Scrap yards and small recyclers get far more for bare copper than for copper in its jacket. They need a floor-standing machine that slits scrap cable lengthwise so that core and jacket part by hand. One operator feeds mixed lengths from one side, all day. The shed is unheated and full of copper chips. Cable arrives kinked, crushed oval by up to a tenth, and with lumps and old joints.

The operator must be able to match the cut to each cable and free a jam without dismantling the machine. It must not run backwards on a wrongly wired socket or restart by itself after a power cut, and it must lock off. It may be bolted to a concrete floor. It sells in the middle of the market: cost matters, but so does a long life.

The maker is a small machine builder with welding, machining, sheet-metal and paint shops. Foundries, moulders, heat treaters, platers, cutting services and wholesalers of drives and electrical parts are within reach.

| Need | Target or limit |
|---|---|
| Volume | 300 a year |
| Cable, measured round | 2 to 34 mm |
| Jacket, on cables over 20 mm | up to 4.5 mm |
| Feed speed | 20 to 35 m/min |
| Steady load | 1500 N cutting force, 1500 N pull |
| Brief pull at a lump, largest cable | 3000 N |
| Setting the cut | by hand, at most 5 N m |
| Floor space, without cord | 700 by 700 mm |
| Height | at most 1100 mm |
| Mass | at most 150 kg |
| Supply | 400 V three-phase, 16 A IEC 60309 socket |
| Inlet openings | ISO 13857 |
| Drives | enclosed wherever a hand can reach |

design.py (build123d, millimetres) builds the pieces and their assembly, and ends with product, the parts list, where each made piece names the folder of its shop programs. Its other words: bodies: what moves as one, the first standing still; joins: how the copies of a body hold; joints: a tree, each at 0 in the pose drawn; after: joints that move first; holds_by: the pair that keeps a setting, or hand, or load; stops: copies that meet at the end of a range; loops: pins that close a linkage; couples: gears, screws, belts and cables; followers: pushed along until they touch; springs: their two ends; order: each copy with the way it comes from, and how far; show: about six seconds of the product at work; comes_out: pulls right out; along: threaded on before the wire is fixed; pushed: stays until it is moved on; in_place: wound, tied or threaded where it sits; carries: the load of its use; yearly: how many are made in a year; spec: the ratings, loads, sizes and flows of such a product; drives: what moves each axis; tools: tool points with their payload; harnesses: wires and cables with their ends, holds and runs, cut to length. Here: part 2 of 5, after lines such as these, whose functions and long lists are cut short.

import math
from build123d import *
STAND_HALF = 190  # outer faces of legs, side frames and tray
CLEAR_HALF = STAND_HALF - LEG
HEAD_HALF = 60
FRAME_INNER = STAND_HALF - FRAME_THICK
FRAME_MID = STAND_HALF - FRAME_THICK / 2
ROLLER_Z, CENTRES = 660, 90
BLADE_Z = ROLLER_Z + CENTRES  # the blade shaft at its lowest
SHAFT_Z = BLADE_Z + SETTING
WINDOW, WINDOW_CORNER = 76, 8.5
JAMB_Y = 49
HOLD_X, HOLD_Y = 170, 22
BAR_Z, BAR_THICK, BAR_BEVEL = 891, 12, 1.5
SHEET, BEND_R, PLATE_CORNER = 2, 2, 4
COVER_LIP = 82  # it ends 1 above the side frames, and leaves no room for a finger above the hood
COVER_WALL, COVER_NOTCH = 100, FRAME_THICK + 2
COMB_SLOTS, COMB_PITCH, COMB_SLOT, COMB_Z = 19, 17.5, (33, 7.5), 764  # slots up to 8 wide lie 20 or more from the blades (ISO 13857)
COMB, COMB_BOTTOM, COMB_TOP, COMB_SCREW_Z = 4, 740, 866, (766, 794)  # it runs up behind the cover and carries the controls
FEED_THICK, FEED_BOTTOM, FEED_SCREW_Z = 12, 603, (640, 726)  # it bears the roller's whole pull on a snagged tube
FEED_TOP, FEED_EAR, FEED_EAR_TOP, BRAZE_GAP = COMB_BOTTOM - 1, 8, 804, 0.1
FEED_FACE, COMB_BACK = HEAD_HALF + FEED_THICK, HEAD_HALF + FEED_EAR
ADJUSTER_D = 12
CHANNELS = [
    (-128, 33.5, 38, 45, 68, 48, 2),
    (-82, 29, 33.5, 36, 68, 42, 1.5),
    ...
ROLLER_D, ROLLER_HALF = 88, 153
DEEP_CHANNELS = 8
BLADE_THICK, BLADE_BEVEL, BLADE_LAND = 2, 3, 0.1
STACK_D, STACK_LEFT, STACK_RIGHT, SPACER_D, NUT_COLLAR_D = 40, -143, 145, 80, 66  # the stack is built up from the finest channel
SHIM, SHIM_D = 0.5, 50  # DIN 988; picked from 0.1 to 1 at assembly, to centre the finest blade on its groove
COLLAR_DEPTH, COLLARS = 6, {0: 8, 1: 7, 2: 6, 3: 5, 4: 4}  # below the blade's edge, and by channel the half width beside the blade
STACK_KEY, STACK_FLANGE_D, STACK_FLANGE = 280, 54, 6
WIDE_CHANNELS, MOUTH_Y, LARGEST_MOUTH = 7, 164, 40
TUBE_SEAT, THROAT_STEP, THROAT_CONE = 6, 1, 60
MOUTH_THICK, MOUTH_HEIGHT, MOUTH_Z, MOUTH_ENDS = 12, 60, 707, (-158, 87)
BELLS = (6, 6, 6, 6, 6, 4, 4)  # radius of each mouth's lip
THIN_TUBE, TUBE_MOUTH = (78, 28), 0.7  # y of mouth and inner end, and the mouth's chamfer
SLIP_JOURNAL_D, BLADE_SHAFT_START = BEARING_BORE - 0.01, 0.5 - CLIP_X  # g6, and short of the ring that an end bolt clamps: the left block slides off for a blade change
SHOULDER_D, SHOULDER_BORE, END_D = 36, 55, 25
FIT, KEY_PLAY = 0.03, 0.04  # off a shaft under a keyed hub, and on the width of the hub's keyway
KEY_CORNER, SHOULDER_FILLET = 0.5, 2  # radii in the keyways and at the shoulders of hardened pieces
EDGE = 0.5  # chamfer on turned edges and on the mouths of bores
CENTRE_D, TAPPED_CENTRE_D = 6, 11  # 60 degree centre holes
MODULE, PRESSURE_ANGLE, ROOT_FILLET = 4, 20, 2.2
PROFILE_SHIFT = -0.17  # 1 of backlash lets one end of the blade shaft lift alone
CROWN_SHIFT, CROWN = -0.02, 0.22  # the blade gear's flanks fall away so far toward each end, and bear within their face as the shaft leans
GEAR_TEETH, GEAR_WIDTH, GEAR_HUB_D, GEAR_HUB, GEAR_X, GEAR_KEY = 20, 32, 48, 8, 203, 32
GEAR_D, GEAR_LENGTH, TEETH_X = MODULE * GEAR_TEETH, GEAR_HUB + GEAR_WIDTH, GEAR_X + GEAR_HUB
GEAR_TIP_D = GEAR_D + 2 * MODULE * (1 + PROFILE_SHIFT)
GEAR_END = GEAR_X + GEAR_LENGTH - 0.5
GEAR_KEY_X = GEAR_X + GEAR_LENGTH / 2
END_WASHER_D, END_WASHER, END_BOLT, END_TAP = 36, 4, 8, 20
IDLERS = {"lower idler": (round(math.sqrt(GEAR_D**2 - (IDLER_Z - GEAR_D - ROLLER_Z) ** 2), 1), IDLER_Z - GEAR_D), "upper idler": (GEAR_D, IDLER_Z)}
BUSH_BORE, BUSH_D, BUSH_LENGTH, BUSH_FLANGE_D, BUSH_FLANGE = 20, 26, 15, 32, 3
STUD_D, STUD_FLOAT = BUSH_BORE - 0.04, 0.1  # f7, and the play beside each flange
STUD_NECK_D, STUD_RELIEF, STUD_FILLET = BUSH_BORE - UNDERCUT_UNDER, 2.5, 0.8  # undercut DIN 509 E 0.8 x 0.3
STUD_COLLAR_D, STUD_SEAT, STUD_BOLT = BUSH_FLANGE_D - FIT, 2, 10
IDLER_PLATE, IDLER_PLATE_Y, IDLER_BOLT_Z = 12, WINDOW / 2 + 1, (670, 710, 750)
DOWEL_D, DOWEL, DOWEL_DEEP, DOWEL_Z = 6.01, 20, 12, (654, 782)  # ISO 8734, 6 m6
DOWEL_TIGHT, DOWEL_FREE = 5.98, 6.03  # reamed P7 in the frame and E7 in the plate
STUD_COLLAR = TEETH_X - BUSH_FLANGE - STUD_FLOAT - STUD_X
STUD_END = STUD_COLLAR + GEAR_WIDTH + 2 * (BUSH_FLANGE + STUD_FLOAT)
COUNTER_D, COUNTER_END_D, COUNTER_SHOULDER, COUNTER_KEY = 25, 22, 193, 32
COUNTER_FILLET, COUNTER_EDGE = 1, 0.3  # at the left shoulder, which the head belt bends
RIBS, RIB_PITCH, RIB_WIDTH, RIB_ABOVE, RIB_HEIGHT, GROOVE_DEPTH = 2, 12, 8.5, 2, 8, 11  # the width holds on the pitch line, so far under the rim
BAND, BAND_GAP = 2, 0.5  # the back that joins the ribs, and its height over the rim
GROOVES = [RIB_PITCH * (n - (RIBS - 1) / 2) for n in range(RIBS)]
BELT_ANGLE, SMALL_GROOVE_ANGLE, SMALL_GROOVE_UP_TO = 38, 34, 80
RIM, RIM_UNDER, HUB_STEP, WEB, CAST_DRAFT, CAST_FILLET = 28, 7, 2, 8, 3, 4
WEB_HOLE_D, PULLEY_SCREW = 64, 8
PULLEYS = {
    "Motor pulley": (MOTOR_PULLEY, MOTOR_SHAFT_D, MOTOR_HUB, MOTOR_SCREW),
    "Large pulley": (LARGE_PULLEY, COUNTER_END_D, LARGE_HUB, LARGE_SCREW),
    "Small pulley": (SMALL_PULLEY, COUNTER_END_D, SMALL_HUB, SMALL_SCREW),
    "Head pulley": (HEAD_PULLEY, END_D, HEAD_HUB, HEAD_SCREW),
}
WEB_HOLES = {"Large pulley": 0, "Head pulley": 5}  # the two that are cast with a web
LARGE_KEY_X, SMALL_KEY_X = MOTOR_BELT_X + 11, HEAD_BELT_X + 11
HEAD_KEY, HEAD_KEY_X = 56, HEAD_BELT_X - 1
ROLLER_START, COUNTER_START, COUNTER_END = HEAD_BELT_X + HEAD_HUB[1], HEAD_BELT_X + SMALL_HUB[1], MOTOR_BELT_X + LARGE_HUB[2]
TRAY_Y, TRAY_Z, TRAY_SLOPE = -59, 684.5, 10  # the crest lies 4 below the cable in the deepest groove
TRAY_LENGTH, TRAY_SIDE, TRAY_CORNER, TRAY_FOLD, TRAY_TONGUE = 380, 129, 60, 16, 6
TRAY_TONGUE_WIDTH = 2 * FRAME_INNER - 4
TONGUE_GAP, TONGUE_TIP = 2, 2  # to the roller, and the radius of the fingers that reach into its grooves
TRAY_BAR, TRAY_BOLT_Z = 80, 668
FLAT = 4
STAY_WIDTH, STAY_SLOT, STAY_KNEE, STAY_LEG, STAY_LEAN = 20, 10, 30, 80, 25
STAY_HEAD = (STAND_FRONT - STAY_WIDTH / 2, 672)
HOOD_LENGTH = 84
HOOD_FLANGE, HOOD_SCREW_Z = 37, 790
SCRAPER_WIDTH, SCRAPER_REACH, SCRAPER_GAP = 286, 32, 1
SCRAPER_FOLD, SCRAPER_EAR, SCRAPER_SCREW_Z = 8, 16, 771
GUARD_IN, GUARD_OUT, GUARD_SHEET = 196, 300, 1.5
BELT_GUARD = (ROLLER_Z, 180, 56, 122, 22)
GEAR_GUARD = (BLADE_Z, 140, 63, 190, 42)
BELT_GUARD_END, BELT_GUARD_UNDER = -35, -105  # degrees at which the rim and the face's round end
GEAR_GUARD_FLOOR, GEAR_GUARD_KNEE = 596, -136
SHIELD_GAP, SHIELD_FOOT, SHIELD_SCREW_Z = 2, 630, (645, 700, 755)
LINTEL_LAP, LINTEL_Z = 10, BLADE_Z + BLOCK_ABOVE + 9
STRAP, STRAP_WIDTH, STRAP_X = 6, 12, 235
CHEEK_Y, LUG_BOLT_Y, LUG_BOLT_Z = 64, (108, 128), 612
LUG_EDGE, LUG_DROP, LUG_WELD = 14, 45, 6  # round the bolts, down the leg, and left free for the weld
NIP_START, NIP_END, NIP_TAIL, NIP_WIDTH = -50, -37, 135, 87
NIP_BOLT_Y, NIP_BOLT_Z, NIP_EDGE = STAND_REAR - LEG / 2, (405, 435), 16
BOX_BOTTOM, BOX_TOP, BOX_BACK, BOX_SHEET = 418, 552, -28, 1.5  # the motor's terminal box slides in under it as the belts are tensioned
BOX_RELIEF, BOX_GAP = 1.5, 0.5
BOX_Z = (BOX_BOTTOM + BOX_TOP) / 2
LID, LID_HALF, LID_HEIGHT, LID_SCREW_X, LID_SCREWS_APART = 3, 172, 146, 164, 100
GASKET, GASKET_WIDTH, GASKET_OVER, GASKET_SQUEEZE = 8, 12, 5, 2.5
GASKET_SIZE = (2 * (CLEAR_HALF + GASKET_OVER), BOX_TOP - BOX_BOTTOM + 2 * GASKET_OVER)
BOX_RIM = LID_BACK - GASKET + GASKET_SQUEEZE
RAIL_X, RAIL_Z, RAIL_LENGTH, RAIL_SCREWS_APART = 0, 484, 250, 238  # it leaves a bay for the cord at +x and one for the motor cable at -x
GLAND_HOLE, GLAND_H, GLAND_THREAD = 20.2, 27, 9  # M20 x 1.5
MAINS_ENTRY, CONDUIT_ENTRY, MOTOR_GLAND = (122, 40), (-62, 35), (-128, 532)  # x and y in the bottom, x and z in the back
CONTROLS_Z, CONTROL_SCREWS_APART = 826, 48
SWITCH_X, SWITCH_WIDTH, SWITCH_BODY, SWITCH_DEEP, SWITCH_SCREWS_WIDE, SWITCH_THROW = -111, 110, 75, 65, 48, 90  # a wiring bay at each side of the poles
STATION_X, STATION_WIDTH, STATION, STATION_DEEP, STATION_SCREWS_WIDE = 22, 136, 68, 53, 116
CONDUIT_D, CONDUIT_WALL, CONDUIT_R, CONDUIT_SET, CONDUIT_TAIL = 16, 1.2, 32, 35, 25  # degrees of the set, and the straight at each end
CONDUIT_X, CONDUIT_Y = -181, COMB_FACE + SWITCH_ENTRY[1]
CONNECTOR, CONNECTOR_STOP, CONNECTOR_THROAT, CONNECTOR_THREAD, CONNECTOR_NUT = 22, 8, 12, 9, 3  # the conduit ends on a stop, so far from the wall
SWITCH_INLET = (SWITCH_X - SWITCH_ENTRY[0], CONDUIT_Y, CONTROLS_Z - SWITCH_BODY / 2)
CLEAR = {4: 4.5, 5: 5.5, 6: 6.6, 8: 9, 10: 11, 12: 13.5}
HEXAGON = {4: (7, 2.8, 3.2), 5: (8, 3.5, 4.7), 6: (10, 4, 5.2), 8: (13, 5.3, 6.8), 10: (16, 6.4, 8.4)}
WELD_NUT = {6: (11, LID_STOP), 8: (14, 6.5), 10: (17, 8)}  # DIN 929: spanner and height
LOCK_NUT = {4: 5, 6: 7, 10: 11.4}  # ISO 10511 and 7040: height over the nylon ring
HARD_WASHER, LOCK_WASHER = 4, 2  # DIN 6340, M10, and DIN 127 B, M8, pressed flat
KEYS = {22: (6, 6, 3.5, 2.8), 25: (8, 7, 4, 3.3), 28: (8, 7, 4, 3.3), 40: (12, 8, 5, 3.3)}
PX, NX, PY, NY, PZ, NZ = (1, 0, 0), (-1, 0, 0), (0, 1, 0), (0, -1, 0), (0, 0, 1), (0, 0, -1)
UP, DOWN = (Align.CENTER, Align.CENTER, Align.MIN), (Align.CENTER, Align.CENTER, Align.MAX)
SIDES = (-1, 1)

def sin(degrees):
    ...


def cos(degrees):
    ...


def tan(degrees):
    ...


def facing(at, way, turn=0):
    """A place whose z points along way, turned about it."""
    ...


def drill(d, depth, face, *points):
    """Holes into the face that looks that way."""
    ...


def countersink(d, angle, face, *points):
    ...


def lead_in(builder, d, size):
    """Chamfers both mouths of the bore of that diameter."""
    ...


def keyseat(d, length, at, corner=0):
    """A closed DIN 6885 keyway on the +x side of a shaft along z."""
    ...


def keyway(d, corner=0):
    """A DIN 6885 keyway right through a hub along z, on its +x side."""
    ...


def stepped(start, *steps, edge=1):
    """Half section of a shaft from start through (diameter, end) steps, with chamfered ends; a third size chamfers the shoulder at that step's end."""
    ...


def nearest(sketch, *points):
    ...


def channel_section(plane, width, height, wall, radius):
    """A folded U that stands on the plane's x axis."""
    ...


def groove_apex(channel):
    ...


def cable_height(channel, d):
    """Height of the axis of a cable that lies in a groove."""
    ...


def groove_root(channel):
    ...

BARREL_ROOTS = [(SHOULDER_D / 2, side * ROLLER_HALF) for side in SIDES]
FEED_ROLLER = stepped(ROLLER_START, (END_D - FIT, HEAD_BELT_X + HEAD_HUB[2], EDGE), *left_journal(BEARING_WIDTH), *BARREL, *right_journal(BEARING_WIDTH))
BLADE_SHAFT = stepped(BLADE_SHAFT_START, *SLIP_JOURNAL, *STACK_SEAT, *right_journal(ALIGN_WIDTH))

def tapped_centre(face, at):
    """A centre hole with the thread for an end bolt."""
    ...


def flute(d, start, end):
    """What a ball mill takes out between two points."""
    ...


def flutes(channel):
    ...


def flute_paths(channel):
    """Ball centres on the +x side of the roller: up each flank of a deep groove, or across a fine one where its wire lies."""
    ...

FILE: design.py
def make_feed_roller():
    cuts = []
    for channel in range(len(CHANNELS)):
        count, d, _ = flutes(channel)
        row = [flute(d, *path) for path in flute_paths(channel)]
        cuts += [Rot(0, 0, (k + 0.5) * 360 / count) * cut for cut in row for k in range(count)]
    with BuildPart() as roller:
        with BuildSketch(Plane.XZ) as section:
            Polygon(*FEED_ROLLER, align=None)
            fillet(nearest(section, *BARREL_ROOTS), SHOULDER_FILLET)
            for channel, (x, _, _, width, *_) in enumerate(CHANNELS):
                Polygon((groove_apex(channel), x), (ROLLER_D / 2, x - width / 2), (ROLLER_D / 2, x + width / 2), align=None, mode=Mode.SUBTRACT)
                fillet(nearest(section, (groove_apex(channel), x)), groove_root(channel))
        revolve(axis=Axis.Z)
        keyseat(END_D, HEAD_KEY, HEAD_KEY_X, KEY_CORNER)
        keyseat(END_D, GEAR_KEY, GEAR_KEY_X, KEY_CORNER)
        countersink(CENTRE_D, 60, NZ, (0, 0, ROLLER_START))
        tapped_centre(PZ, GEAR_END)
        add(cuts, mode=Mode.SUBTRACT)
    return roller.part


def make_blade_shaft():
    with BuildPart() as shaft:
        with BuildSketch(Plane.XZ):
            Polygon(*BLADE_SHAFT, align=None)
        revolve(axis=Axis.Z)
        keyseat(STACK_D, STACK_KEY, 0)
        keyseat(END_D, GEAR_KEY, GEAR_KEY_X)
        tapped_centre(NZ, BLADE_SHAFT_START)
        tapped_centre(PZ, GEAR_END)
    return shaft.part


def blade_keyway():
    """The stack key's way, with round corners for the quench."""
    width, _, _, depth = KEYS[STACK_D]
    RectangleRounded(STACK_D / 2 + depth, width + 0.2, KEY_CORNER, align=(Align.MIN, Align.CENTER), mode=Mode.SUBTRACT)


def make_blade(d):
    with BuildPart() as blade:
        with BuildSketch():
            Circle(d / 2)
            Circle(STACK_D / 2, mode=Mode.SUBTRACT)
            blade_keyway()
        extrude(amount=BLADE_THICK / 2, both=True)
        with BuildSketch(Plane.XZ):  # bevelled from both sides
            for side in SIDES:
                Polygon((d / 2 - BLADE_BEVEL, side * BLADE_THICK / 2), (d / 2, side * BLADE_LAND / 2), (d / 2, side * BLADE_THICK / 2), align=None)
        revolve(axis=Axis.Z, mode=Mode.SUBTRACT)
    return blade.part


def spacer_span(gap):
    """The ends of the spacer to the left of that channel; the first lies under the nut, the last on the shim."""
    return (CHANNELS[gap - 1][0] + BLADE_THICK / 2 if gap else STACK_LEFT, CHANNELS[gap][0] - BLADE_THICK / 2 if gap < len(CHANNELS) else STACK_RIGHT - SHIM)


def spacer_d(gap):
    return SPACER_D if gap else NUT_COLLAR_D


def spacer_end(channel, rim):
    """A spacer's rim from the face that bears on that channel's blade: a bevelled collar, or a broken edge."""
    if channel not in COLLARS:
        return [(rim - EDGE, 0), (rim, EDGE)]
    r, flat = CHANNELS[channel][4] / 2 - COLLAR_DEPTH, COLLARS[channel] - BLADE_THICK / 2
    return [(r, 0), (r, flat), (rim, flat + rim - r)]


def spacer_rim(gap):
    (start, end), rim = spacer_span(gap), spacer_d(gap) / 2
    return [*spacer_end(gap - 1, rim), *[(r, end - start - z) for r, z in spacer_end(gap, rim)[::-1]]]


def make_spacer(gap):
    start, end = spacer_span(gap)
    with BuildPart() as spacer:
        with BuildSketch(Plane.XZ):
            Polygon((STACK_D / 2, 0), *spacer_rim(gap), (STACK_D / 2, end - start), align=None)
        revolve(axis=Axis.Z)
        keyway(STACK_D)
    return spacer.part


# Gears


def gear_outline(shift=PROFILE_SHIFT, relief=0):
    """Involute teeth, the first one centred on +x; relief comes off each flank."""
    pitch = GEAR_D / 2
    base, root, tip = pitch * cos(PRESSURE_ANGLE), pitch - (1.25 - shift) * MODULE, GEAR_TIP_D / 2
    half_tooth = 90 / GEAR_TEETH + math.degrees((shift * MODULE * tan(PRESSURE_ANGLE) - relief) / pitch)

    def involute(r):
        angle = math.acos(min(base / r, 1))
        return math.degrees(math.tan(angle) - angle)

    def point(r, tooth, flank):
        angle = tooth * 360 / GEAR_TEETH + flank * (half_tooth + involute(pitch) - involute(r))
        return (r * cos(angle), r * sin(angle))

    radii = [base + (tip - base) * (k / 6) ** 1.5 for k in range(7)]
    with BuildSketch(mode=Mode.PRIVATE) as outline:
        with BuildLine():
            for k in range(GEAR_TEETH):
                for flank in SIDES:
                    Line(point(root, k, flank), point(base, k, flank))
                    Spline(*[point(r, k, flank) for r in radii])
                ThreePointArc(point(tip, k, -1), point(tip, k, 0), point(tip, k, 1))
                ThreePointArc(point(root, k, 1), point(root, k + 0.5, 0), point(root, k + 1, -1))
        make_face()
        fillet([v for v in outline.vertices() if math.hypot(v.X, v.Y) < root + 0.01], ROOT_FILLET)  # as the hob leaves it
    return outline.sketch


def gear_turns():
    """How far each gear of the train stands turned, so that its teeth lie in the gaps of the one before."""
    axes, turns = [(0, ROLLER_Z), *IDLERS.values(), (0, SHAFT_Z)], [0]
    for (y, z), (next_y, next_z) in zip(axes, axes[1:]):
        toward = math.degrees(math.atan2(next_z - z, next_y - y))
        turns.append((2 * toward + 180 + 180 / GEAR_TEETH - turns[-1]) % (360 / GEAR_TEETH))
    return turns


_, *IDLER_TURNS, BLADE_TURN = gear_turns()


def make_end_washer():
    with BuildPart() as washer:
        with BuildSketch():
            Circle(END_WASHER_D / 2)
            Circle(CLEAR[8] / 2, mode=Mode.SUBTRACT)
        extrude(amount=END_WASHER)
    return washer.part


def gear_hub(gear):
    """The hub under the teeth, and the keyed bore through both."""
    Cylinder(GEAR_HUB_D / 2, GEAR_HUB, align=DOWN)
    chamfer(gear.edges().sort_by(Axis.Z)[0], EDGE)
    fillet(gear.edges().filter_by(GeomType.CIRCLE).sort_by_distance((0, 0, 0))[0], SHOULDER_FILLET)
    drill(END_D, GEAR_LENGTH, PZ, (0, 0, GEAR_WIDTH))
    lead_in(gear, END_D, EDGE)
    keyway(END_D, KEY_CORNER)


def make_roller_gear():
    with BuildPart() as gear:
        extrude(gear_outline(), amount=GEAR_WIDTH, dir=PZ)
        gear_hub(gear)
    return gear.part


def make_blade_gear():
    with BuildPart() as gear:
        loft([Pos(0, 0, z) * gear_outline(CROWN_SHIFT, relief) for z, relief in ((0, CROWN), (GEAR_WIDTH / 2, 0), (GEAR_WIDTH, CROWN))])
        gear_hub(gear)
    return gear.part


def make_idler_gear():
    with BuildPart() as gear:
        extrude(gear_outline(), amount=GEAR_WIDTH, dir=PZ)
        drill(BUSH_D, GEAR_WIDTH, PZ, (0, 0, GEAR_WIDTH))
        lead_in(gear, BUSH_D, EDGE)
    return gear.part


IDLER_STUD = stepped(0, (STUD_COLLAR_D, STUD_COLLAR, EDGE), (STUD_D, STUD_END), edge=EDGE)
STUD_UNDERCUT = [(STUD_D / 2, STUD_COLLAR + STUD_RELIEF), (STUD_NECK_D / 2, STUD_COLLAR + STUD_RELIEF / 2), (STUD_NECK_D / 2, STUD_COLLAR), (STUD_D / 2, STUD_COLLAR)]


def make_idler_stud():
    """Its collar lies in a seat of the plate, and a bolt through its length draws it down."""
    with BuildPart() as stud:
        with BuildSketch(Plane.XZ) as section:
            Polygon(*IDLER_STUD, align=None)
            Polygon(*STUD_UNDERCUT, align=None, mode=Mode.SUBTRACT)
            fillet(nearest(section, STUD_UNDERCUT[2]), STUD_FILLET)
        revolve(axis=Axis.Z)
        drill(CLEAR[STUD_BOLT], STUD_END, NZ, (0, 0, 0))
    return stud.part


def idler_plate_outline():
    """It fills the gear guard's inner side behind the frame's window; the origin is on the blade shaft's axis."""
    r, foot = GEAR_GUARD[1] - GUARD_SHEET - SHIELD_GAP, SHIELD_FOOT - BLADE_Z
    with BuildSketch(mode=Mode.PRIVATE) as outline:
        Circle(r)
        Rectangle(r, -foot, align=(Align.MIN, Align.MAX))
        with Locations((IDLER_PLATE_Y, foot)):
            Rectangle(r, 3 * r, align=(Align.MIN, Align.MIN), mode=Mode.INTERSECT)
        fillet(nearest(outline, (IDLER_PLATE_Y, foot), (r, foot), (IDLER_PLATE_Y, r)), PLATE_CORNER)
    return outline.sketch


def make_idler_plate():
    with BuildPart() as plate:
        extrude(idler_plate_outline(), amount=IDLER_PLATE, dir=PZ)
        for y, z in IDLERS.values():
            drill(BUSH_FLANGE_D, STUD_SEAT, PZ, (y, z - BLADE_Z, IDLER_PLATE))
            drill(STUD_BOLT, IDLER_PLATE, PZ, (y, z - BLADE_Z, IDLER_PLATE))
        drill(CLEAR[8], IDLER_PLATE, NZ, *[(JAMB_Y, z - BLADE_Z, 0) for z in IDLER_BOLT_Z])
        drill(DOWEL_FREE, IDLER_PLATE, NZ, *[(JAMB_Y, z - BLADE_Z, 0) for z in DOWEL_Z])
    return plate.part


# Belt drive


COUNTERSHAFT = stepped(COUNTER_START, (COUNTER_END_D - FIT, -COUNTER_SHOULDER, COUNTER_EDGE), (COUNTER_D - 0.02, COUNTER_SHOULDER, EDGE), (COUNTER_END_D - FIT, COUNTER_END))  # bright bar, h9
COUNTER_ROOT = ((COUNTER_END_D - FIT) / 2, -COUNTER_SHOULDER)


def make_countershaft():
    with BuildPart() as shaft:
        with BuildSketch(Plane.XZ) as section:
            Polygon(*COUNTERSHAFT, align=None)
            fillet(nearest(section, COUNTER_ROOT), COUNTER_FILLET)
        revolve(axis=Axis.Z)
        keyseat(COUNTER_END_D, COUNTER_KEY, SMALL_KEY_X)
        keyseat(COUNTER_END_D, COUNTER_KEY, LARGE_KEY_X)
        countersink(CENTRE_D, 60, NZ, (0, 0, COUNTER_START))
        countersink(CENTRE_D, 60, PZ, (0, 0, COUNTER_END))
    return shaft.part


def rib_half(above, angle=BELT_ANGLE):
    """Half the width of a rib or a groove, so far above the pitch line."""
    return RIB_WIDTH / 2 + above * tan(angle / 2)


def v_groove(name):
    """Radius and half width of a pulley's grooves at the rim, and at their floor."""
    pitch_d = PULLEYS[name][0]
    angle = BELT_ANGLE if pitch_d > SMALL_GROOVE_UP_TO else SMALL_GROOVE_ANGLE
    return [(pitch_d / 2 + above, rib_half(above, angle)) for above in (RIB_ABOVE, RIB_ABOVE - GROOVE_DEPTH)]


def pulley_section(name):
    """Half section of hub and rim, before the grooves are cut."""
    hub_d, start, end = PULLEYS[name][2]
    (rim, _), _ = v_groove(name)
    behind = [(hub_d, -RIM / 2, EDGE)] if start < -RIM / 2 else []
    ahead = [(2 * rim, RIM / 2, EDGE), (hub_d, end)] if end > RIM / 2 else [(2 * rim, end)]
    return stepped(start, *behind, *ahead, edge=EDGE)


def cast_web(name, stock=0):
    """Hollows both sides of a pulley down to the web, and pierces this, with draft from the parting at z = 0."""
    hub_d, (floor, _) = PULLEYS[name][2][0], v_groove(name)[1]
    inner, outer, lean = hub_d / 2 + HUB_STEP, floor - RIM_UNDER, tan(CAST_DRAFT)
    for side in SIDES:
        root, mouth = [[(inner + (RIM / 2 - z) * lean, side * z), (outer - (RIM / 2 - z) * lean, side * z)] for z in (WEB / 2, RIM / 2 + stock)]
        with BuildSketch(Plane.XZ, mode=Mode.PRIVATE) as recess:
            Polygon(*root, *mouth[::-1], align=None)
            fillet(nearest(recess, *root), CAST_FILLET)
        revolve(recess.sketch, axis=Axis.Z, mode=Mode.SUBTRACT)
        if WEB_HOLES[name]:
            with PolarLocations(round((inner + outer) / 2), WEB_HOLES[name]), Locations(Rot(90 - 90 * side, 0, 0)):
                Cone(WEB_HOLE_D / 2, WEB_HOLE_D / 2 + WEB * lean, WEB, align=UP, mode=Mode.SUBTRACT)


def make_pulley(name):
    """A V-pulley about z, with the belt at z = 0. Large ones are cast with a web, small ones turned from the solid."""
    _, bore, (hub_d, start, end), screw = PULLEYS[name]
    (rim, mouth), (floor, narrow) = v_groove(name)
    with BuildPart() as pulley:
        with BuildSketch(Plane.XZ):
            Polygon(*pulley_section(name), align=None)
            with GridLocations(0, RIB_PITCH, 1, RIBS):
                Polygon((rim, -mouth), (rim, mouth), (floor, narrow), (floor, -narrow), align=None, mode=Mode.SUBTRACT)
        revolve(axis=Axis.Z)
        if name in WEB_HOLES:
            cast_web(name)
        drill(bore, end - start, PZ, (0, 0, end))
        lead_in(pulley, bore, EDGE)
        keyway(bore)
        drill(PULLEY_SCREW, (hub_d - bore) / 2, PX, (hub_d / 2, 0, screw))
    return pulley.part


def make_belt(small, large, centres):
    """The small pulley lies at the origin and the large one on +x."""
    slope = math.degrees(math.asin((small - large) / 2 / centres))
    first, second = (small / 2 * sin(slope), small / 2 * cos(slope)), (centres + large / 2 * sin(slope), large / 2 * cos(slope))
    root, tip = RIB_ABOVE + BAND_GAP, RIB_ABOVE - RIB_HEIGHT
    with BuildPart() as belt:
        with BuildLine() as pitch_line:
            Line(first, second)
            ThreePointArc(second, (centres + large / 2, 0), (second[0], -second[1]))
            Line((second[0], -second[1]), (first[0], -first[1]))
            ThreePointArc((first[0], -first[1]), (-small / 2, 0), first)
        with BuildSketch(Plane((*first, 0), (sin(slope), cos(slope), 0), (cos(slope), -sin(slope), 0))):
            with GridLocations(0, RIB_PITCH, 1, RIBS):
                Polygon((root, -rib_half(root)), (root, rib_half(root)), (tip, rib_half(tip)), (tip, -rib_half(tip)), align=None)
            with Locations((root, 0)):
                Rectangle(BAND, 2 * (GROOVES[-1] + rib_half(root)), align=(Align.MIN, Align.CENTER))
        sweep(path=pitch_line.wire())
    return belt.part


def belt_place(x, small, large):
    return facing((x, *small), PX, math.degrees(math.atan2(large[1] - small[1], large[0] - small[0])))


# Inlet, cover, hood and tray


def tube_height(channel):
    """Midway between the underside of the channel's smallest cable and the top of its largest."""
    _, smallest, largest, *_ = CHANNELS[channel]
    return round((cable_height(channel, smallest) - smallest / 2 + cable_height(channel, largest) + largest / 2) / 2, 1)


def tube_bore(channel):
    *_, d, wall = CHANNELS[channel]
    return d - 2 * wall


def mouth_bore(channel):
    return min(tube_bore(channel), LARGEST_MOUTH)


def throat_bore(channel):
    return tube_bore(channel) - 2 * THROAT_STEP


TUBE_SEATS = [((x, tube_height(channel)), tube + 2 * BRAZE_GAP) for channel, (x, *_, tube, _) in enumerate(CHANNELS)]
FEED_SEATS = [((x, z - FEED_BOTTOM), d) for (x, z), d in TUBE_SEATS]
MOUTH_SEATS = [((x, z - MOUTH_Z), d) for (x, z), d in TUBE_SEATS[:WIDE_CHANNELS]]
FEED_SCREWS = [(side * FRAME_MID, z - FEED_BOTTOM) for side in SIDES for z in FEED_SCREW_Z]
COMB_SCREWS = [(side * FRAME_MID, z) for side in SIDES for z in COMB_SCREW_Z]


def feed_plate_outline():
    """An ear at each end holds the comb off the blades."""
    with BuildSketch(mode=Mode.PRIVATE) as outline:
        Rectangle(2 * STAND_HALF, FEED_EAR_TOP - FEED_BOTTOM, align=(Align.CENTER, Align.MIN))
        with Locations((0, FEED_TOP - FEED_BOTTOM)):
            Rectangle(2 * FRAME_INNER, FEED_EAR_TOP - FEED_TOP, align=(Align.CENTER, Align.MIN), mode=Mode.SUBTRACT)
        fillet(outline.vertices(), PLATE_CORNER)
        with Locations(*FEED_SCREWS):
            Circle(CLEAR[8] / 2, mode=Mode.SUBTRACT)
    return outline.sketch

def make_feed_plate():
    """The wide tubes stand in seats on its outer face, z = 0; a cone leads from each into the throat that aims the cable at its groove."""
    with BuildPart() as plate:
        extrude(feed_plate_outline(), amount=FEED_THICK, dir=PZ)
        with Locations((0, FEED_TOP - FEED_BOTTOM, 0)):
            Box(2 * STAND_HALF, FEED_EAR_TOP - FEED_TOP, FEED_THICK - FEED_EAR, align=(Align.CENTER, Align.MIN, Align.MIN), mode=Mode.SUBTRACT)
        for channel, (at, d) in enumerate(FEED_SEATS[:WIDE_CHANNELS]):
            drill(d, TUBE_SEAT, NZ, (*at, 0))
            drill(throat_bore(channel), FEED_THICK, NZ, (*at, 0))
            countersink(tube_bore(channel), THROAT_CONE, NZ, (*at, TUBE_SEAT))
        for at, d in FEED_SEATS[WIDE_CHANNELS:]:
            drill(d, FEED_THICK, NZ, (*at, 0))
        drill(CLEAR[6], FEED_THICK, NZ, *[(x, z - FEED_BOTTOM, 0) for x, z in COMB_SCREWS])
    return plate.part


def mouth_plate_outline():
    with BuildSketch(mode=Mode.PRIVATE) as outline:
        with Locations((sum(MOUTH_ENDS) / 2, 0)):
            SlotOverall(MOUTH_ENDS[1] - MOUTH_ENDS[0], MOUTH_HEIGHT)
    return outline.sketch


def bell_mouth(d, lip):
    """What is cut away for a bore with a rounded lip at z = 0."""
    with BuildPart(mode=Mode.PRIVATE) as bell:
        with BuildSketch(Plane.XZ):
            Rectangle(d / 2, MOUTH_THICK, align=(Align.MIN, Align.MIN))
            Rectangle(d / 2 + lip, lip, align=(Align.MIN, Align.MIN))
            with Locations((d / 2 + lip, lip)):
                Circle(lip, mode=Mode.SUBTRACT)
        revolve(axis=Axis.Z)
    return bell.part


def make_mouth_plate():
    """Ties the outer ends of the wide tubes, and gives each a bell mouth that a kink slides over."""
    with BuildPart() as plate:
        extrude(mouth_plate_outline(), amount=MOUTH_THICK, dir=PZ)
        chamfer(plate.edges().group_by(Axis.Z)[0], EDGE)
        for channel, (at, d) in enumerate(MOUTH_SEATS):
            add(Pos(*at) * Rot(0, 0, 90) * bell_mouth(mouth_bore(channel), BELLS[channel]), mode=Mode.SUBTRACT)
            drill(d, TUBE_SEAT, PZ, (*at, MOUTH_THICK))
    return plate.part


def tube_span(channel):
    """The y of a tube's ends. Those that take no finger are short and reach into the nip, so that kinked wire passes."""
    return (MOUTH_Y, FEED_FACE - TUBE_SEAT) if channel < WIDE_CHANNELS else THIN_TUBE


def tube_length(channel):
    mouth, end = tube_span(channel)
    return mouth - end


def make_guide_tube(channel):
    *_, d, wall = CHANNELS[channel]
    with BuildPart() as tube:
        with BuildSketch():
            Circle(d / 2)
            Circle(d / 2 - wall, mode=Mode.SUBTRACT)
        extrude(amount=tube_length(channel))
        if channel >= WIDE_CHANNELS:
            chamfer(tube.edges().group_by(Axis.Z)[0].sort_by(SortBy.RADIUS)[0], TUBE_MOUTH)
    return tube.part


def rear_fixings(wide):
    return [(i * wide / 2, k * CONTROL_SCREWS_APART / 2) for i in SIDES for k in SIDES]


CONTROL_SCREWS = [(x + u, CONTROLS_Z + v) for x, wide in ((SWITCH_X, SWITCH_SCREWS_WIDE), (STATION_X, STATION_SCREWS_WIDE)) for u, v in rear_fixings(wide)]


def make_comb():
    """The origin is the middle of the row of slots."""
    with BuildPart() as comb:
        with BuildSketch():
            with Locations((0, COMB_BOTTOM - COMB_Z)):
                RectangleRounded(2 * STAND_HALF, COMB_TOP - COMB_BOTTOM, PLATE_CORNER, align=(Align.CENTER, Align.MIN))
            with GridLocations(COMB_PITCH, 0, COMB_SLOTS, 1):
                SlotOverall(*COMB_SLOT, rotation=90, mode=Mode.SUBTRACT)
            for d, screws in ((6, COMB_SCREWS), (4, CONTROL_SCREWS)):
                with Locations(*[(x, z - COMB_Z) for x, z in screws]):
                    Circle(CLEAR[d] / 2, mode=Mode.SUBTRACT)
        extrude(amount=COMB)
    return comb.part


def make_top_cover():
    """The origin is the middle of its top face."""
    with BuildPart() as cover:
        extrude(channel_section(Plane((0, 0, 0), NY, PX), 2 * (HEAD_HALF + SHEET), COVER_WALL, SHEET, BEND_R), amount=STAND_HALF, both=True)
        with Locations((0, -HEAD_HALF, -COVER_LIP)):
            Box(2 * STAND_HALF, 4 * SHEET, COVER_WALL, align=DOWN, mode=Mode.SUBTRACT)
        with Locations(*[(side * FRAME_MID, BEND_R - HEAD_HALF, 0) for side in SIDES]):  # the lip is notched round the top bars
            Box(COVER_NOTCH, 4 * SHEET, SHEET + BAR_THICK + 1, align=(Align.CENTER, Align.MAX, Align.MAX), mode=Mode.SUBTRACT)
        inner, outer = (-STAND_HALF - SHEET, -SHEET), (-STAND_HALF - 2 * SHEET, 0)
        with BuildSketch(Plane.XZ) as end:  # closes the head's left end above the belt guard
            Polygon((-HOLD_X, 0), outer, (outer[0], -COVER_LIP), (inner[0], -COVER_LIP), inner, (-HOLD_X, -SHEET), align=None)
            fillet(nearest(end, inner), BEND_R)
            fillet(nearest(end, outer), BEND_R + SHEET)
        extrude(amount=HEAD_HALF - BEND_R, both=True)
        drill(CLEAR[10], SHEET, PZ, *[(side * FRAME_MID, k * JAMB_Y, 0) for side in SIDES for k in SIDES])
        drill(CLEAR[ADJUSTER_D], SHEET, PZ, *[(side * FRAME_MID, 0, 0) for side in SIDES])
    return cover.part


def tray_height(y, above=0):
    """Height at y of a plane that lies so far above the tray's floor."""
    return TRAY_Z + (y - TRAY_Y) * tan(TRAY_SLOPE) + above / cos(TRAY_SLOPE)


TRAY_PLACE = Pos(0, TRAY_Y, TRAY_Z) * Rot(TRAY_SLOPE, 0, 0)
HOOD_Z = tray_height(-HEAD_HALF, TRAY_SIDE + SHEET)
TRAY_BAR_Z = tray_height(-HEAD_HALF - FLAT, -SHEET)
TRAY_HOLE = Plane(TRAY_PLACE).to_local_coords(Vector(0, *STAY_HEAD))
TRAY_LEAN = (TRAY_SIDE - TRAY_FOLD) * tan(TRAY_SLOPE)  # the sides' rear edges stand upright
TONGUE_REACH = math.hypot(TRAY_Y, TRAY_Z - ROLLER_Z)
TONGUE_BEND = TRAY_SLOPE + math.degrees(math.atan2(TRAY_Z - ROLLER_Z, -TRAY_Y))  # the tongue points at the roller's axis


def roller_clearance():
    """Half section of the feed roller along x, grown by the tongue's gap."""
    land, tips = ROLLER_D / 2 + TONGUE_GAP, [(CHANNELS[k][0], -groove_apex(k) - TONGUE_GAP / sin(45)) for k in range(DEEP_CHANNELS)]
    fingers = [point for x, y in tips for point in ((x - land - y, -land), (x, y), (x + land + y, -land))]
    with BuildSketch(mode=Mode.PRIVATE) as section:
        Polygon((-FRAME_INNER, 0), (-FRAME_INNER, -land), *fingers, (FRAME_INNER, -land), (FRAME_INNER, 0), align=None)
        fillet(nearest(section, *tips), TONGUE_TIP)
    return section.sketch


def make_tray():
    with BuildPart() as tray:
        extrude(channel_section(Plane((0, TRAY_LEAN, -SHEET), PX, NY), 2 * STAND_HALF, TRAY_SIDE + SHEET, SHEET, TRAY_FOLD), amount=TRAY_LEAN + TRAY_LENGTH)
        with BuildSketch(Plane.YZ) as outline:
            Polygon((-TRAY_LENGTH, -SHEET), (-TRAY_TONGUE, -SHEET), (-TRAY_TONGUE, TRAY_FOLD), (TRAY_LEAN - TRAY_TONGUE, TRAY_SIDE), (-TRAY_LENGTH, TRAY_SIDE), align=None)
            fillet(nearest(outline, (-TRAY_LENGTH, TRAY_SIDE)), TRAY_CORNER)
        extrude(amount=STAND_HALF, both=True, mode=Mode.INTERSECT)
        ramp = Plane(Rot(-TONGUE_BEND, 0, 0))  # the tongue lifts the cable out of the grooves, and leaves no room for a finger
        ends, inner = [tuple(ramp.from_local_coords((0, TONGUE_REACH, z)))[1:] for z in (-SHEET, 0)], (-SHEET * tan(TONGUE_BEND / 2), -SHEET)
        with BuildSketch(Plane.YZ) as tongue:
            Polygon((-TRAY_TONGUE, 0), (-TRAY_TONGUE, -SHEET), inner, *ends, (0, 0), align=None)
            fillet(nearest(tongue, inner), BEND_R)
            fillet(nearest(tongue, (0, 0)), BEND_R + SHEET)
        extrude(amount=TRAY_TONGUE_WIDTH / 2, both=True)
        extrude(ramp * Pos(0, TONGUE_REACH) * roller_clearance(), amount=2 * SHEET, both=True, mode=Mode.SUBTRACT)
        for side in SIDES:
            drill(CLEAR[6], SHEET, (side, 0, 0), (side * STAND_HALF, TRAY_HOLE.Y, TRAY_HOLE.Z))
    return tray.part


def make_tray_bar():
    """Carries the tray and closes the head below it."""
    with BuildPart() as bar:
        with BuildSketch():
            RectangleRounded(2 * STAND_HALF - 2, TRAY_BAR, 2, align=(Align.CENTER, Align.MAX))
            with Locations(*[(side * FRAME_MID, TRAY_BOLT_Z - TRAY_BAR_Z) for side in SIDES]):
                Circle(CLEAR[8] / 2, mode=Mode.SUBTRACT)
        extrude(amount=FLAT)
    return bar.part


def make_tray_stay():
    """The origin is its bolt on the tray's side; below the knee it leans in under the tray, to the front of the leg."""
    knee, outer_knee = (0, -STAY_KNEE), (FLAT, -STAY_KNEE - FLAT * tan(STAY_LEAN / 2))
    foot = (-STAY_LEG * sin(STAY_LEAN), -STAY_KNEE - STAY_LEG * cos(STAY_LEAN))
    with BuildPart() as stay:
        with BuildSketch(Plane.XZ) as section:
            Polygon((0, 0), knee, foot, (foot[0] + FLAT * cos(STAY_LEAN), foot[1] - FLAT * sin(STAY_LEAN)), outer_knee, (FLAT, 0), align=None)
            fillet(nearest(section, knee), FLAT)
            fillet(nearest(section, outer_knee), 2 * FLAT)
        extrude(amount=STAY_WIDTH / 2, both=True)
        with BuildSketch(Plane.YZ):
            Circle(STAY_WIDTH / 2)
        extrude(amount=FLAT)
        with BuildSketch(Plane.YZ):
            SlotOverall(STAY_SLOT, CLEAR[6], rotation=90)
        extrude(amount=FLAT, mode=Mode.SUBTRACT)
    return stay.part


def make_hood():
    """The origin is where its top face would meet the side frames."""
    edge = (-HOOD_LENGTH * cos(TRAY_SLOPE), -HOOD_LENGTH * sin(TRAY_SLOPE))
    inner = (-SHEET, -SHEET * (tan(TRAY_SLOPE) + 1 / cos(TRAY_SLOPE)))
    with BuildPart() as hood:
        with BuildSketch(Plane.YZ) as section:
            Polygon((0, 0), edge, (edge[0] + SHEET * sin(TRAY_SLOPE), edge[1] - SHEET * cos(TRAY_SLOPE)), inner, (-SHEET, -HOOD_FLANGE), (0, -HOOD_FLANGE), align=None)
            fillet(nearest(section, inner), BEND_R)
            fillet(nearest(section, (0, 0)), BEND_R + SHEET)
        extrude(amount=STAND_HALF, both=True)
        drill(CLEAR[6], SHEET, PY, *[(side * FRAME_MID, 0, HOOD_SCREW_Z - HOOD_Z) for side in SIDES])
    return hood.part


def stack_clearance():
    """Half section of the blade stack along x, grown by the scraper's gap."""
    with BuildSketch(mode=Mode.PRIVATE) as section:
        for gap in range(len(CHANNELS) + 1):
            start, end = spacer_span(gap)
            Polygon((start, 0), *[(start + z, -r) for r, z in spacer_rim(gap)], (end, 0), align=None)
        for x, _, _, _, d, *_ in CHANNELS:
            with Locations((x, 0)):
                Rectangle(BLADE_THICK, d / 2, align=(Align.CENTER, Align.MAX))
        offset(amount=SCRAPER_GAP)
    return section.sketch


def make_scraper():
    """Its fingers stand between the blades and peel off a jacket that clings to them. The origin is on the blade shaft's axis."""
    back, ear = -HEAD_HALF, SCRAPER_SCREW_Z - BLADE_Z
    top, tip = ear + SCRAPER_EAR / 2, SCRAPER_REACH - HEAD_HALF
    with BuildPart() as scraper:
        with BuildSketch(Plane.YZ) as section:
            Polygon((back - SHEET, 0), (tip, 0), (tip, SHEET), (back, SHEET), (back, top), (back - SHEET, top), align=None)
            fillet(nearest(section, (back, SHEET)), SCRAPER_FOLD)
            fillet(nearest(section, (back - SHEET, 0)), SCRAPER_FOLD + SHEET)
        extrude(amount=SCRAPER_WIDTH / 2, both=True)
        with BuildSketch(Plane.XZ.offset(HEAD_HALF)), Locations((0, ear)):
            SlotCenterToCenter(2 * FRAME_MID, SCRAPER_EAR)
            with GridLocations(2 * FRAME_MID, 0, 2, 1):
                Circle(CLEAR[6] / 2, mode=Mode.SUBTRACT)
        extrude(amount=SHEET)
        extrude(stack_clearance(), amount=SHEET, dir=PZ, mode=Mode.SUBTRACT)
    return scraper.part




def guard_point(guard, down, inset=0):
    """A point on a guard's straight front, so far down from where it leaves the round."""
    _, radius, slope, *_ = guard
    return (-(radius - inset) * sin(slope) - down * cos(slope), (radius - inset) * cos(slope) - down * sin(slope))


def strap_place(guard, side):
    """Where the strap's bolt meets the outside of the rim."""
    z, _, slope, length, strap = guard
    y, up = guard_point(guard, length - strap)
    return facing((side * STRAP_X, y, z + up), (0, -sin(slope), cos(slope)), 0 if side < 0 else 180)


def rim_section(guard, end, tail=0):
    """Straight front, rolled top as far as the angle end, and an upright tail."""
    _, radius, _, length, _ = guard
    with BuildSketch(mode=Mode.PRIVATE) as section:
        with BuildLine():
            for inset in (0, GUARD_SHEET):
                r = radius - inset
                Line(guard_point(guard, length, inset), guard_point(guard, 0, inset))
                ThreePointArc(guard_point(guard, 0, inset), (0, r), (r * cos(end), r * sin(end)))
                if tail:
                    Line((r, 0), (r, -tail))
            Line(guard_point(guard, length), guard_point(guard, length, GUARD_SHEET))
            Line(*[(r * cos(end), r * sin(end) - tail) for r in (radius, radius - GUARD_SHEET)])
        make_face()
    return section.sketch


def make_guard_rim(guard, side, end, tail=0):
    _, _, slope, length, strap = guard
    with BuildPart() as rim:
        extrude(rim_section(guard, end, tail), amount=GUARD_OUT - GUARD_IN - GUARD_SHEET, dir=(0, 0, side))
        with Locations(Plane((*guard_point(guard, length - strap), side * (STRAP_X - GUARD_IN)), PZ, (-sin(slope), cos(slope), 0))):
            Cylinder(CLEAR[10] / 2, 4 * GUARD_SHEET, mode=Mode.SUBTRACT)
    return rim.part


def make_belt_guard_face():
    _, radius, _, length, _ = BELT_GUARD
    under = (radius * cos(BELT_GUARD_UNDER), radius * sin(BELT_GUARD_UNDER))
    with BuildPart() as face:
        with BuildSketch():
            with BuildLine():
                Polyline(guard_point(BELT_GUARD, 0), guard_point(BELT_GUARD, length), under)
                ThreePointArc(guard_point(BELT_GUARD, 0), (radius, 0), under)
            make_face()
        extrude(amount=GUARD_SHEET, dir=PZ)
    return face.part


def make_gear_guard_face():
    z, radius, _, length, _ = GEAR_GUARD
    with BuildPart() as face:
        with BuildSketch():
            with BuildLine():
                Polyline(guard_point(GEAR_GUARD, 0), guard_point(GEAR_GUARD, length), (GEAR_GUARD_KNEE, GEAR_GUARD_FLOOR - z), (radius, GEAR_GUARD_FLOOR - z), (radius, 0))
                ThreePointArc(guard_point(GEAR_GUARD, 0), (0, radius), (radius, 0))
            make_face()
        extrude(amount=GUARD_SHEET, dir=PZ)
    return face.part


def gear_floor_inside():
    """Rear edge, knee and front edge of the inside of the gear guard's floor."""
    z, radius, _, length, _ = GEAR_GUARD
    low, front = GEAR_GUARD_FLOOR - z, guard_point(GEAR_GUARD, length, GUARD_SHEET)
    slope = math.degrees(math.atan2(front[1] - low, GEAR_GUARD_KNEE - front[0]))
    knee = (GEAR_GUARD_KNEE + GUARD_SHEET * tan(slope / 2), low + GUARD_SHEET)
    return (radius - GUARD_SHEET, knee[1]), knee, (front[0] + GUARD_SHEET * sin(slope), front[1] + GUARD_SHEET * cos(slope))


def make_gear_guard_floor():
    z, _, _, length, _ = GEAR_GUARD
    rear, inner, front = gear_floor_inside()
    knee = (GEAR_GUARD_KNEE, GEAR_GUARD_FLOOR - z)
    with BuildPart() as floor:
        with BuildSketch() as section:
            Polygon(guard_point(GEAR_GUARD, length, GUARD_SHEET), knee, (rear[0], knee[1]), rear, inner, front, align=None)
            fillet(nearest(section, inner), BEND_R)
            fillet(nearest(section, knee), BEND_R + GUARD_SHEET)
        extrude(amount=GUARD_OUT - GUARD_IN - GUARD_SHEET)
    return floor.part


def make_belt_guard_cheek():
    """Closes the guard's inner side behind the head, toward the operator."""
    r = BELT_GUARD[1] - GUARD_SHEET
    with BuildPart() as cheek:
        with BuildSketch():
            Circle(r)
            with Locations((CHEEK_Y, r * sin(BELT_GUARD_END))):
                Rectangle(r, 3 * r, align=(Align.MIN, Align.MIN), mode=Mode.INTERSECT)
            with Locations(*[(y, LUG_BOLT_Z - ROLLER_Z) for y in LUG_BOLT_Y]):
                Circle(CLEAR[8] / 2, mode=Mode.SUBTRACT)
        extrude(amount=GUARD_SHEET)
    return cheek.part


def make_gear_guard_cheek():
    """Stands in the guard's lower rear corner, and passes under the idlers as the guard slides on."""
    (rear, floor), _, _ = gear_floor_inside()
    with BuildPart() as cheek:
        with BuildSketch() as flat:
            with Locations((CHEEK_Y, floor)):
                Rectangle(rear - CHEEK_Y, LUG_BOLT_Z + LUG_EDGE - BLADE_Z - floor, align=(Align.MIN, Align.MIN))
            fillet(nearest(flat, (CHEEK_Y, 0)), PLATE_CORNER)
            with Locations(*[(y, LUG_BOLT_Z - BLADE_Z) for y in LUG_BOLT_Y]):
                Circle(CLEAR[8] / 2, mode=Mode.SUBTRACT)
        extrude(amount=GUARD_SHEET)
    return cheek.part


def make_gear_shield():
    """Closes the gear guard's inner side in front of the right frame's window, and leaves the blade shaft free to lift out."""
    _, knee, front = gear_floor_inside()
    r, foot, jamb = GEAR_GUARD[1] - GUARD_SHEET, SHIELD_FOOT - BLADE_Z, -WINDOW / 2 - SHIELD_GAP
    tangent, top = guard_point(GEAR_GUARD, 0, GUARD_SHEET), (jamb, math.sqrt(r**2 - jamb**2))
    with BuildPart() as shield:
        with BuildSketch() as flat:
            with BuildLine():
                Polyline(tangent, front, knee, (-HEAD_HALF, knee[1]), (-HEAD_HALF, foot), (jamb, foot), top)
                RadiusArc(tangent, top, r)
            make_face()
            fillet(flat.vertices().sort_by_distance((*tangent, 0))[1:], PLATE_CORNER)
            with Locations(*[(-JAMB_Y, z - BLADE_Z) for z in SHIELD_SCREW_Z]):
                Circle(CLEAR[6] / 2, mode=Mode.SUBTRACT)
        extrude(amount=SHEET, dir=PZ)
    return shield.part


def make_gear_guard_lintel():
    """Closes the inner side above the sliding block, between shield and idler plate, and comes off with the guard."""
    front, rear = -WINDOW / 2 - SHIELD_GAP - LINTEL_LAP, IDLER_PLATE_Y - SHIELD_GAP
    with BuildPart() as lintel:
        with BuildSketch() as flat:
            Circle(GEAR_GUARD[1] - GUARD_SHEET)
            with Locations((front, LINTEL_Z - BLADE_Z)):
                Rectangle(rear - front, GEAR_GUARD[1], align=(Align.MIN, Align.MIN), mode=Mode.INTERSECT)
            fillet(flat.vertices().group_by(Axis.Y)[0], PLATE_CORNER)
        extrude(amount=GUARD_SHEET)
    return lintel.part


def nip_point(angle, inset=0, along=0):
    """A point of the nip guard's rim, on its round or so far along its tail."""
    r = BELT_GUARD[1] - inset
    return (r * cos(angle) + along * sin(angle), r * sin(angle) - along * cos(angle))


def nip_line(inset):
    RadiusArc(nip_point(NIP_END, inset), nip_point(NIP_START, inset), BELT_GUARD[1] - inset)
    Line(nip_point(NIP_START, inset), nip_point(NIP_START, inset, NIP_TAIL))


def make_nip_guard_rim():
    with BuildPart() as rim:
        with BuildSketch():
            with BuildLine():
                for inset in (0, GUARD_SHEET):
                    nip_line(inset)
                Line(nip_point(NIP_END), nip_point(NIP_END, GUARD_SHEET))
                Line(nip_point(NIP_START, 0, NIP_TAIL), nip_point(NIP_START, GUARD_SHEET, NIP_TAIL))
            make_face()
        extrude(amount=NIP_WIDTH, dir=NZ)
    return rim.part


def nip_side():
    """Covers the wedge between belt and pulley."""
    top, mouth = nip_point(NIP_END), nip_point(NIP_START, 0, NIP_TAIL)
    front = nip_point(NIP_START, (mouth[1] - top[1]) / sin(NIP_START), NIP_TAIL)
    with BuildSketch(mode=Mode.PRIVATE) as side:
        with BuildLine():
            nip_line(0)
            Polyline(mouth, front, top)
        make_face()
        fillet(nearest(side, front), NIP_EDGE)
    return side.sketch


def make_nip_guard_face():
    with BuildPart() as face:
        extrude(nip_side(), amount=GUARD_SHEET, dir=PZ)
    return face.part


def make_nip_guard_cheek():
    """Its ear is bolted to the leg below the rim, where a spanner reaches."""
    low = NIP_BOLT_Z[0] - NIP_EDGE - ROLLER_Z
    with BuildPart() as cheek:
        extrude(nip_side(), amount=GUARD_SHEET, dir=PZ)
        with BuildSketch(), Locations((NIP_BOLT_Y, low)):
            RectangleRounded(2 * NIP_EDGE, nip_point(NIP_START)[1] - low, PLATE_CORNER, align=(Align.CENTER, Align.MIN))
        extrude(amount=GUARD_SHEET)
        drill(CLEAR[6], GUARD_SHEET, NZ, *[(NIP_BOLT_Y, z - ROLLER_Z, 0) for z in NIP_BOLT_Z])
    return cheek.part


def make_guard_strap():
    with BuildPart() as strap:
        with BuildSketch():
            Circle(STRAP_WIDTH)
            Rectangle(STRAP_X - STAND_HALF, STRAP_WIDTH, align=(Align.MIN, Align.CENTER))
            Circle(CLEAR[10] / 2, mode=Mode.SUBTRACT)
        extrude(amount=STRAP)
    return strap.part


# Switch box


def make_switch_box():
    """A pan that opens toward +y; the origin is the middle of its back."""
    width, height, depth, bend = 2 * CLEAR_HALF, BOX_TOP - BOX_BOTTOM, BOX_RIM - BOX_BACK, BEND_R + BOX_SHEET
    with BuildPart() as box:
        extrude(channel_section(Plane.XY, width, depth, BOX_SHEET, BEND_R), amount=height / 2 - bend, both=True)
        extrude(channel_section(Plane((0, 0, 0), NZ, PX), height, depth, BOX_SHEET, BEND_R), amount=width / 2 - bend, both=True)
        for side in SIDES:  # the walls meet above the corner reliefs; seams and reliefs are welded shut with the stand, and drawn open
            with Locations((side * (width - BOX_SHEET) / 2, depth, 0)):
                Box(BOX_SHEET, depth - bend - BOX_RELIEF, height, align=(Align.CENTER, Align.MAX, Align.CENTER))
            with Locations((0, depth, side * (height - BOX_SHEET) / 2)):
                Box(width - 2 * (BOX_SHEET + BOX_GAP), depth - bend - BOX_RELIEF, BOX_SHEET, align=(Align.CENTER, Align.MAX, Align.CENTER))
        drill(GLAND_HOLE, BOX_SHEET, NZ, *[(x, y - BOX_BACK, -height / 2) for x, y in (MAINS_ENTRY, CONDUIT_ENTRY)])
        drill(GLAND_HOLE, BOX_SHEET, NY, (MOTOR_GLAND[0], 0, MOTOR_GLAND[1] - BOX_Z))
        drill(CLEAR[4], BOX_SHEET, NY, *[(RAIL_X + k * RAIL_SCREWS_APART / 2, 0, RAIL_Z - BOX_Z) for k in SIDES])
    return box.part


def make_switch_lid():
    with BuildPart() as lid:
        with BuildSketch():
            RectangleRounded(2 * LID_HALF, LID_HEIGHT, PLATE_CORNER)
            with GridLocations(2 * LID_SCREW_X, LID_SCREWS_APART, 2, 2):
                Circle(CLEAR[6] / 2, mode=Mode.SUBTRACT)
        extrude(amount=LID)
    return lid.part


def make_lid_gasket():
    """Keeps copper chips out of the box; drawn free, with the box's rim pressed into it."""
    with BuildPart() as gasket:
        with BuildSketch():
            RectangleRounded(*GASKET_SIZE, PLATE_CORNER)
            RectangleRounded(*[size - 2 * GASKET_WIDTH for size in GASKET_SIZE], PLATE_CORNER, mode=Mode.SUBTRACT)
        extrude(amount=GASKET)
    return gasket.part


def conduit_straights():
    """The ends of each straight, from the switch down the leg and up into the box; a bend joins each to the next."""
    top, end = Vector(SWITCH_INLET) - (0, 0, CONNECTOR_STOP), Vector(*CONDUIT_ENTRY, BOX_BOTTOM - CONNECTOR_STOP)
    short, low = CONDUIT_R * tan(CONDUIT_SET / 2), end.Z - CONDUIT_TAIL - CONDUIT_R
    knee = top - (0, 0, CONDUIT_TAIL + short)
    corners = [top, knee, Vector(CONDUIT_X, CONDUIT_Y, knee.Z - (knee.X - CONDUIT_X) / tan(CONDUIT_SET)), Vector(CONDUIT_X, CONDUIT_Y, low), Vector(*CONDUIT_ENTRY, low), end]
    cuts = [0, short, short, CONDUIT_R, CONDUIT_R, 0]
    return [(a + (b - a).normalized() * first, b - (b - a).normalized() * last) for a, b, first, last in zip(corners, corners[1:], cuts, cuts[1:])]


def conduit_path(origin=(0, 0, 0)):
    straights = [[end - Vector(origin) for end in ends] for ends in conduit_straights()]
    with BuildLine(mode=Mode.PRIVATE) as path:
        for start, end in straights:
            Line(start, end)
        for (start, end), (onward, _) in zip(straights, straights[1:]):
            TangentArc(end, onward, tangent=end - start)
    return path.wire()


def make_conduit():
    """The origin is the switch's inlet."""
    with BuildPart() as conduit:
        with BuildSketch(Plane((0, 0, -CONNECTOR_STOP), PX, NZ)):
            Circle(CONDUIT_D / 2)
            Circle(CONDUIT_D / 2 - CONDUIT_WALL, mode=Mode.SUBTRACT)
        sweep(path=conduit_path(SWITCH_INLET))
    return conduit.part


# Bought: fasteners, keys and bearings


def hexagon(across, height):
    corner = across / 2 / cos(30)
    edge = 0.8 * (corner - across / 2)
    with BuildPart(mode=Mode.PRIVATE) as prism:
        with BuildSketch(Plane.XZ):
            Polygon((0, 0), (across / 2 - 0.1, 0), (corner + 0.1, edge), (corner + 0.1, height - edge), (across / 2 - 0.1, height), (0, height), align=None)
        revolve(axis=Axis.Z)
        with BuildSketch():
            RegularPolygon(corner, 6)
        extrude(amount=height, mode=Mode.INTERSECT)
    return prism.part


def shank(d, length):
    with BuildPart(mode=Mode.PRIVATE) as rod:
        Cylinder(d / 2, length, align=DOWN)
        chamfer(rod.edges().sort_by(Axis.Z)[0], min(0.12 * d, 0.6))
    return rod.part


def make_bolt(d, length):
    with BuildPart() as bolt:
        add(hexagon(*HEXAGON[d][:2]))
        add(shank(d, length))
    return bolt.part


def make_nut(d, across=None, height=None):
    height = height or HEXAGON[d][2]
    with BuildPart() as nut:
        add(hexagon(across or HEXAGON[d][0], height))
        drill(d, height, NZ, (0, 0, 0))
    return nut.part


def make_weld_nut(d):
    return make_nut(d, *WELD_NUT[d])


def make_lock_nut(d):
    across, _, height = HEXAGON[d]
    with BuildPart() as nut:
        add(hexagon(across, height))
        with Locations((0, 0, height)):
            Cone(0.47 * across, 0.4 * across, LOCK_NUT[d] - height, align=UP)
        drill(d, LOCK_NUT[d], NZ, (0, 0, 0))
    return nut.part


def make_lock_washer():
    with BuildPart() as washer:
        add(make_ring(8.1, 14.8, LOCK_WASHER))
        with Locations(Pos(6, 0, LOCK_WASHER / 2) * Rot(30, 0, 0)):
            Box(6, 0.5, 4 * LOCK_WASHER, mode=Mode.SUBTRACT)
    return washer.part


def make_cap_screw(d, length):
    with BuildPart() as screw:
        Cylinder((1.5 * d + 1) / 2, d, align=UP)
        chamfer(screw.edges().sort_by(Axis.Z)[-1], 0.1 * d)
        add(shank(d, length))
        with BuildSketch(Plane.XY.offset(d)):
            RegularPolygon(0.4 * d, 6, major_radius=False)
        extrude(amount=-0.55 * d, mode=Mode.SUBTRACT)
    return screw.part


def make_pan_screw(length):
    with BuildPart() as screw:
        Cylinder(4, 3.1, align=UP)
        fillet(screw.edges().sort_by(Axis.Z)[-1], 1.7)
        add(shank(4, length))
        with Locations((0, 0, 3.1)):
            Box(4.4, 1, 4, mode=Mode.SUBTRACT)
            Box(1, 4.4, 4, mode=Mode.SUBTRACT)
    return screw.part


def make_set_screw(d, length):
    with BuildPart() as screw:
        add(shank(d, length))
        with BuildSketch():
            RegularPolygon(d / 4, 6, major_radius=False)
        extrude(amount=-0.4 * length, mode=Mode.SUBTRACT)
    return screw.part
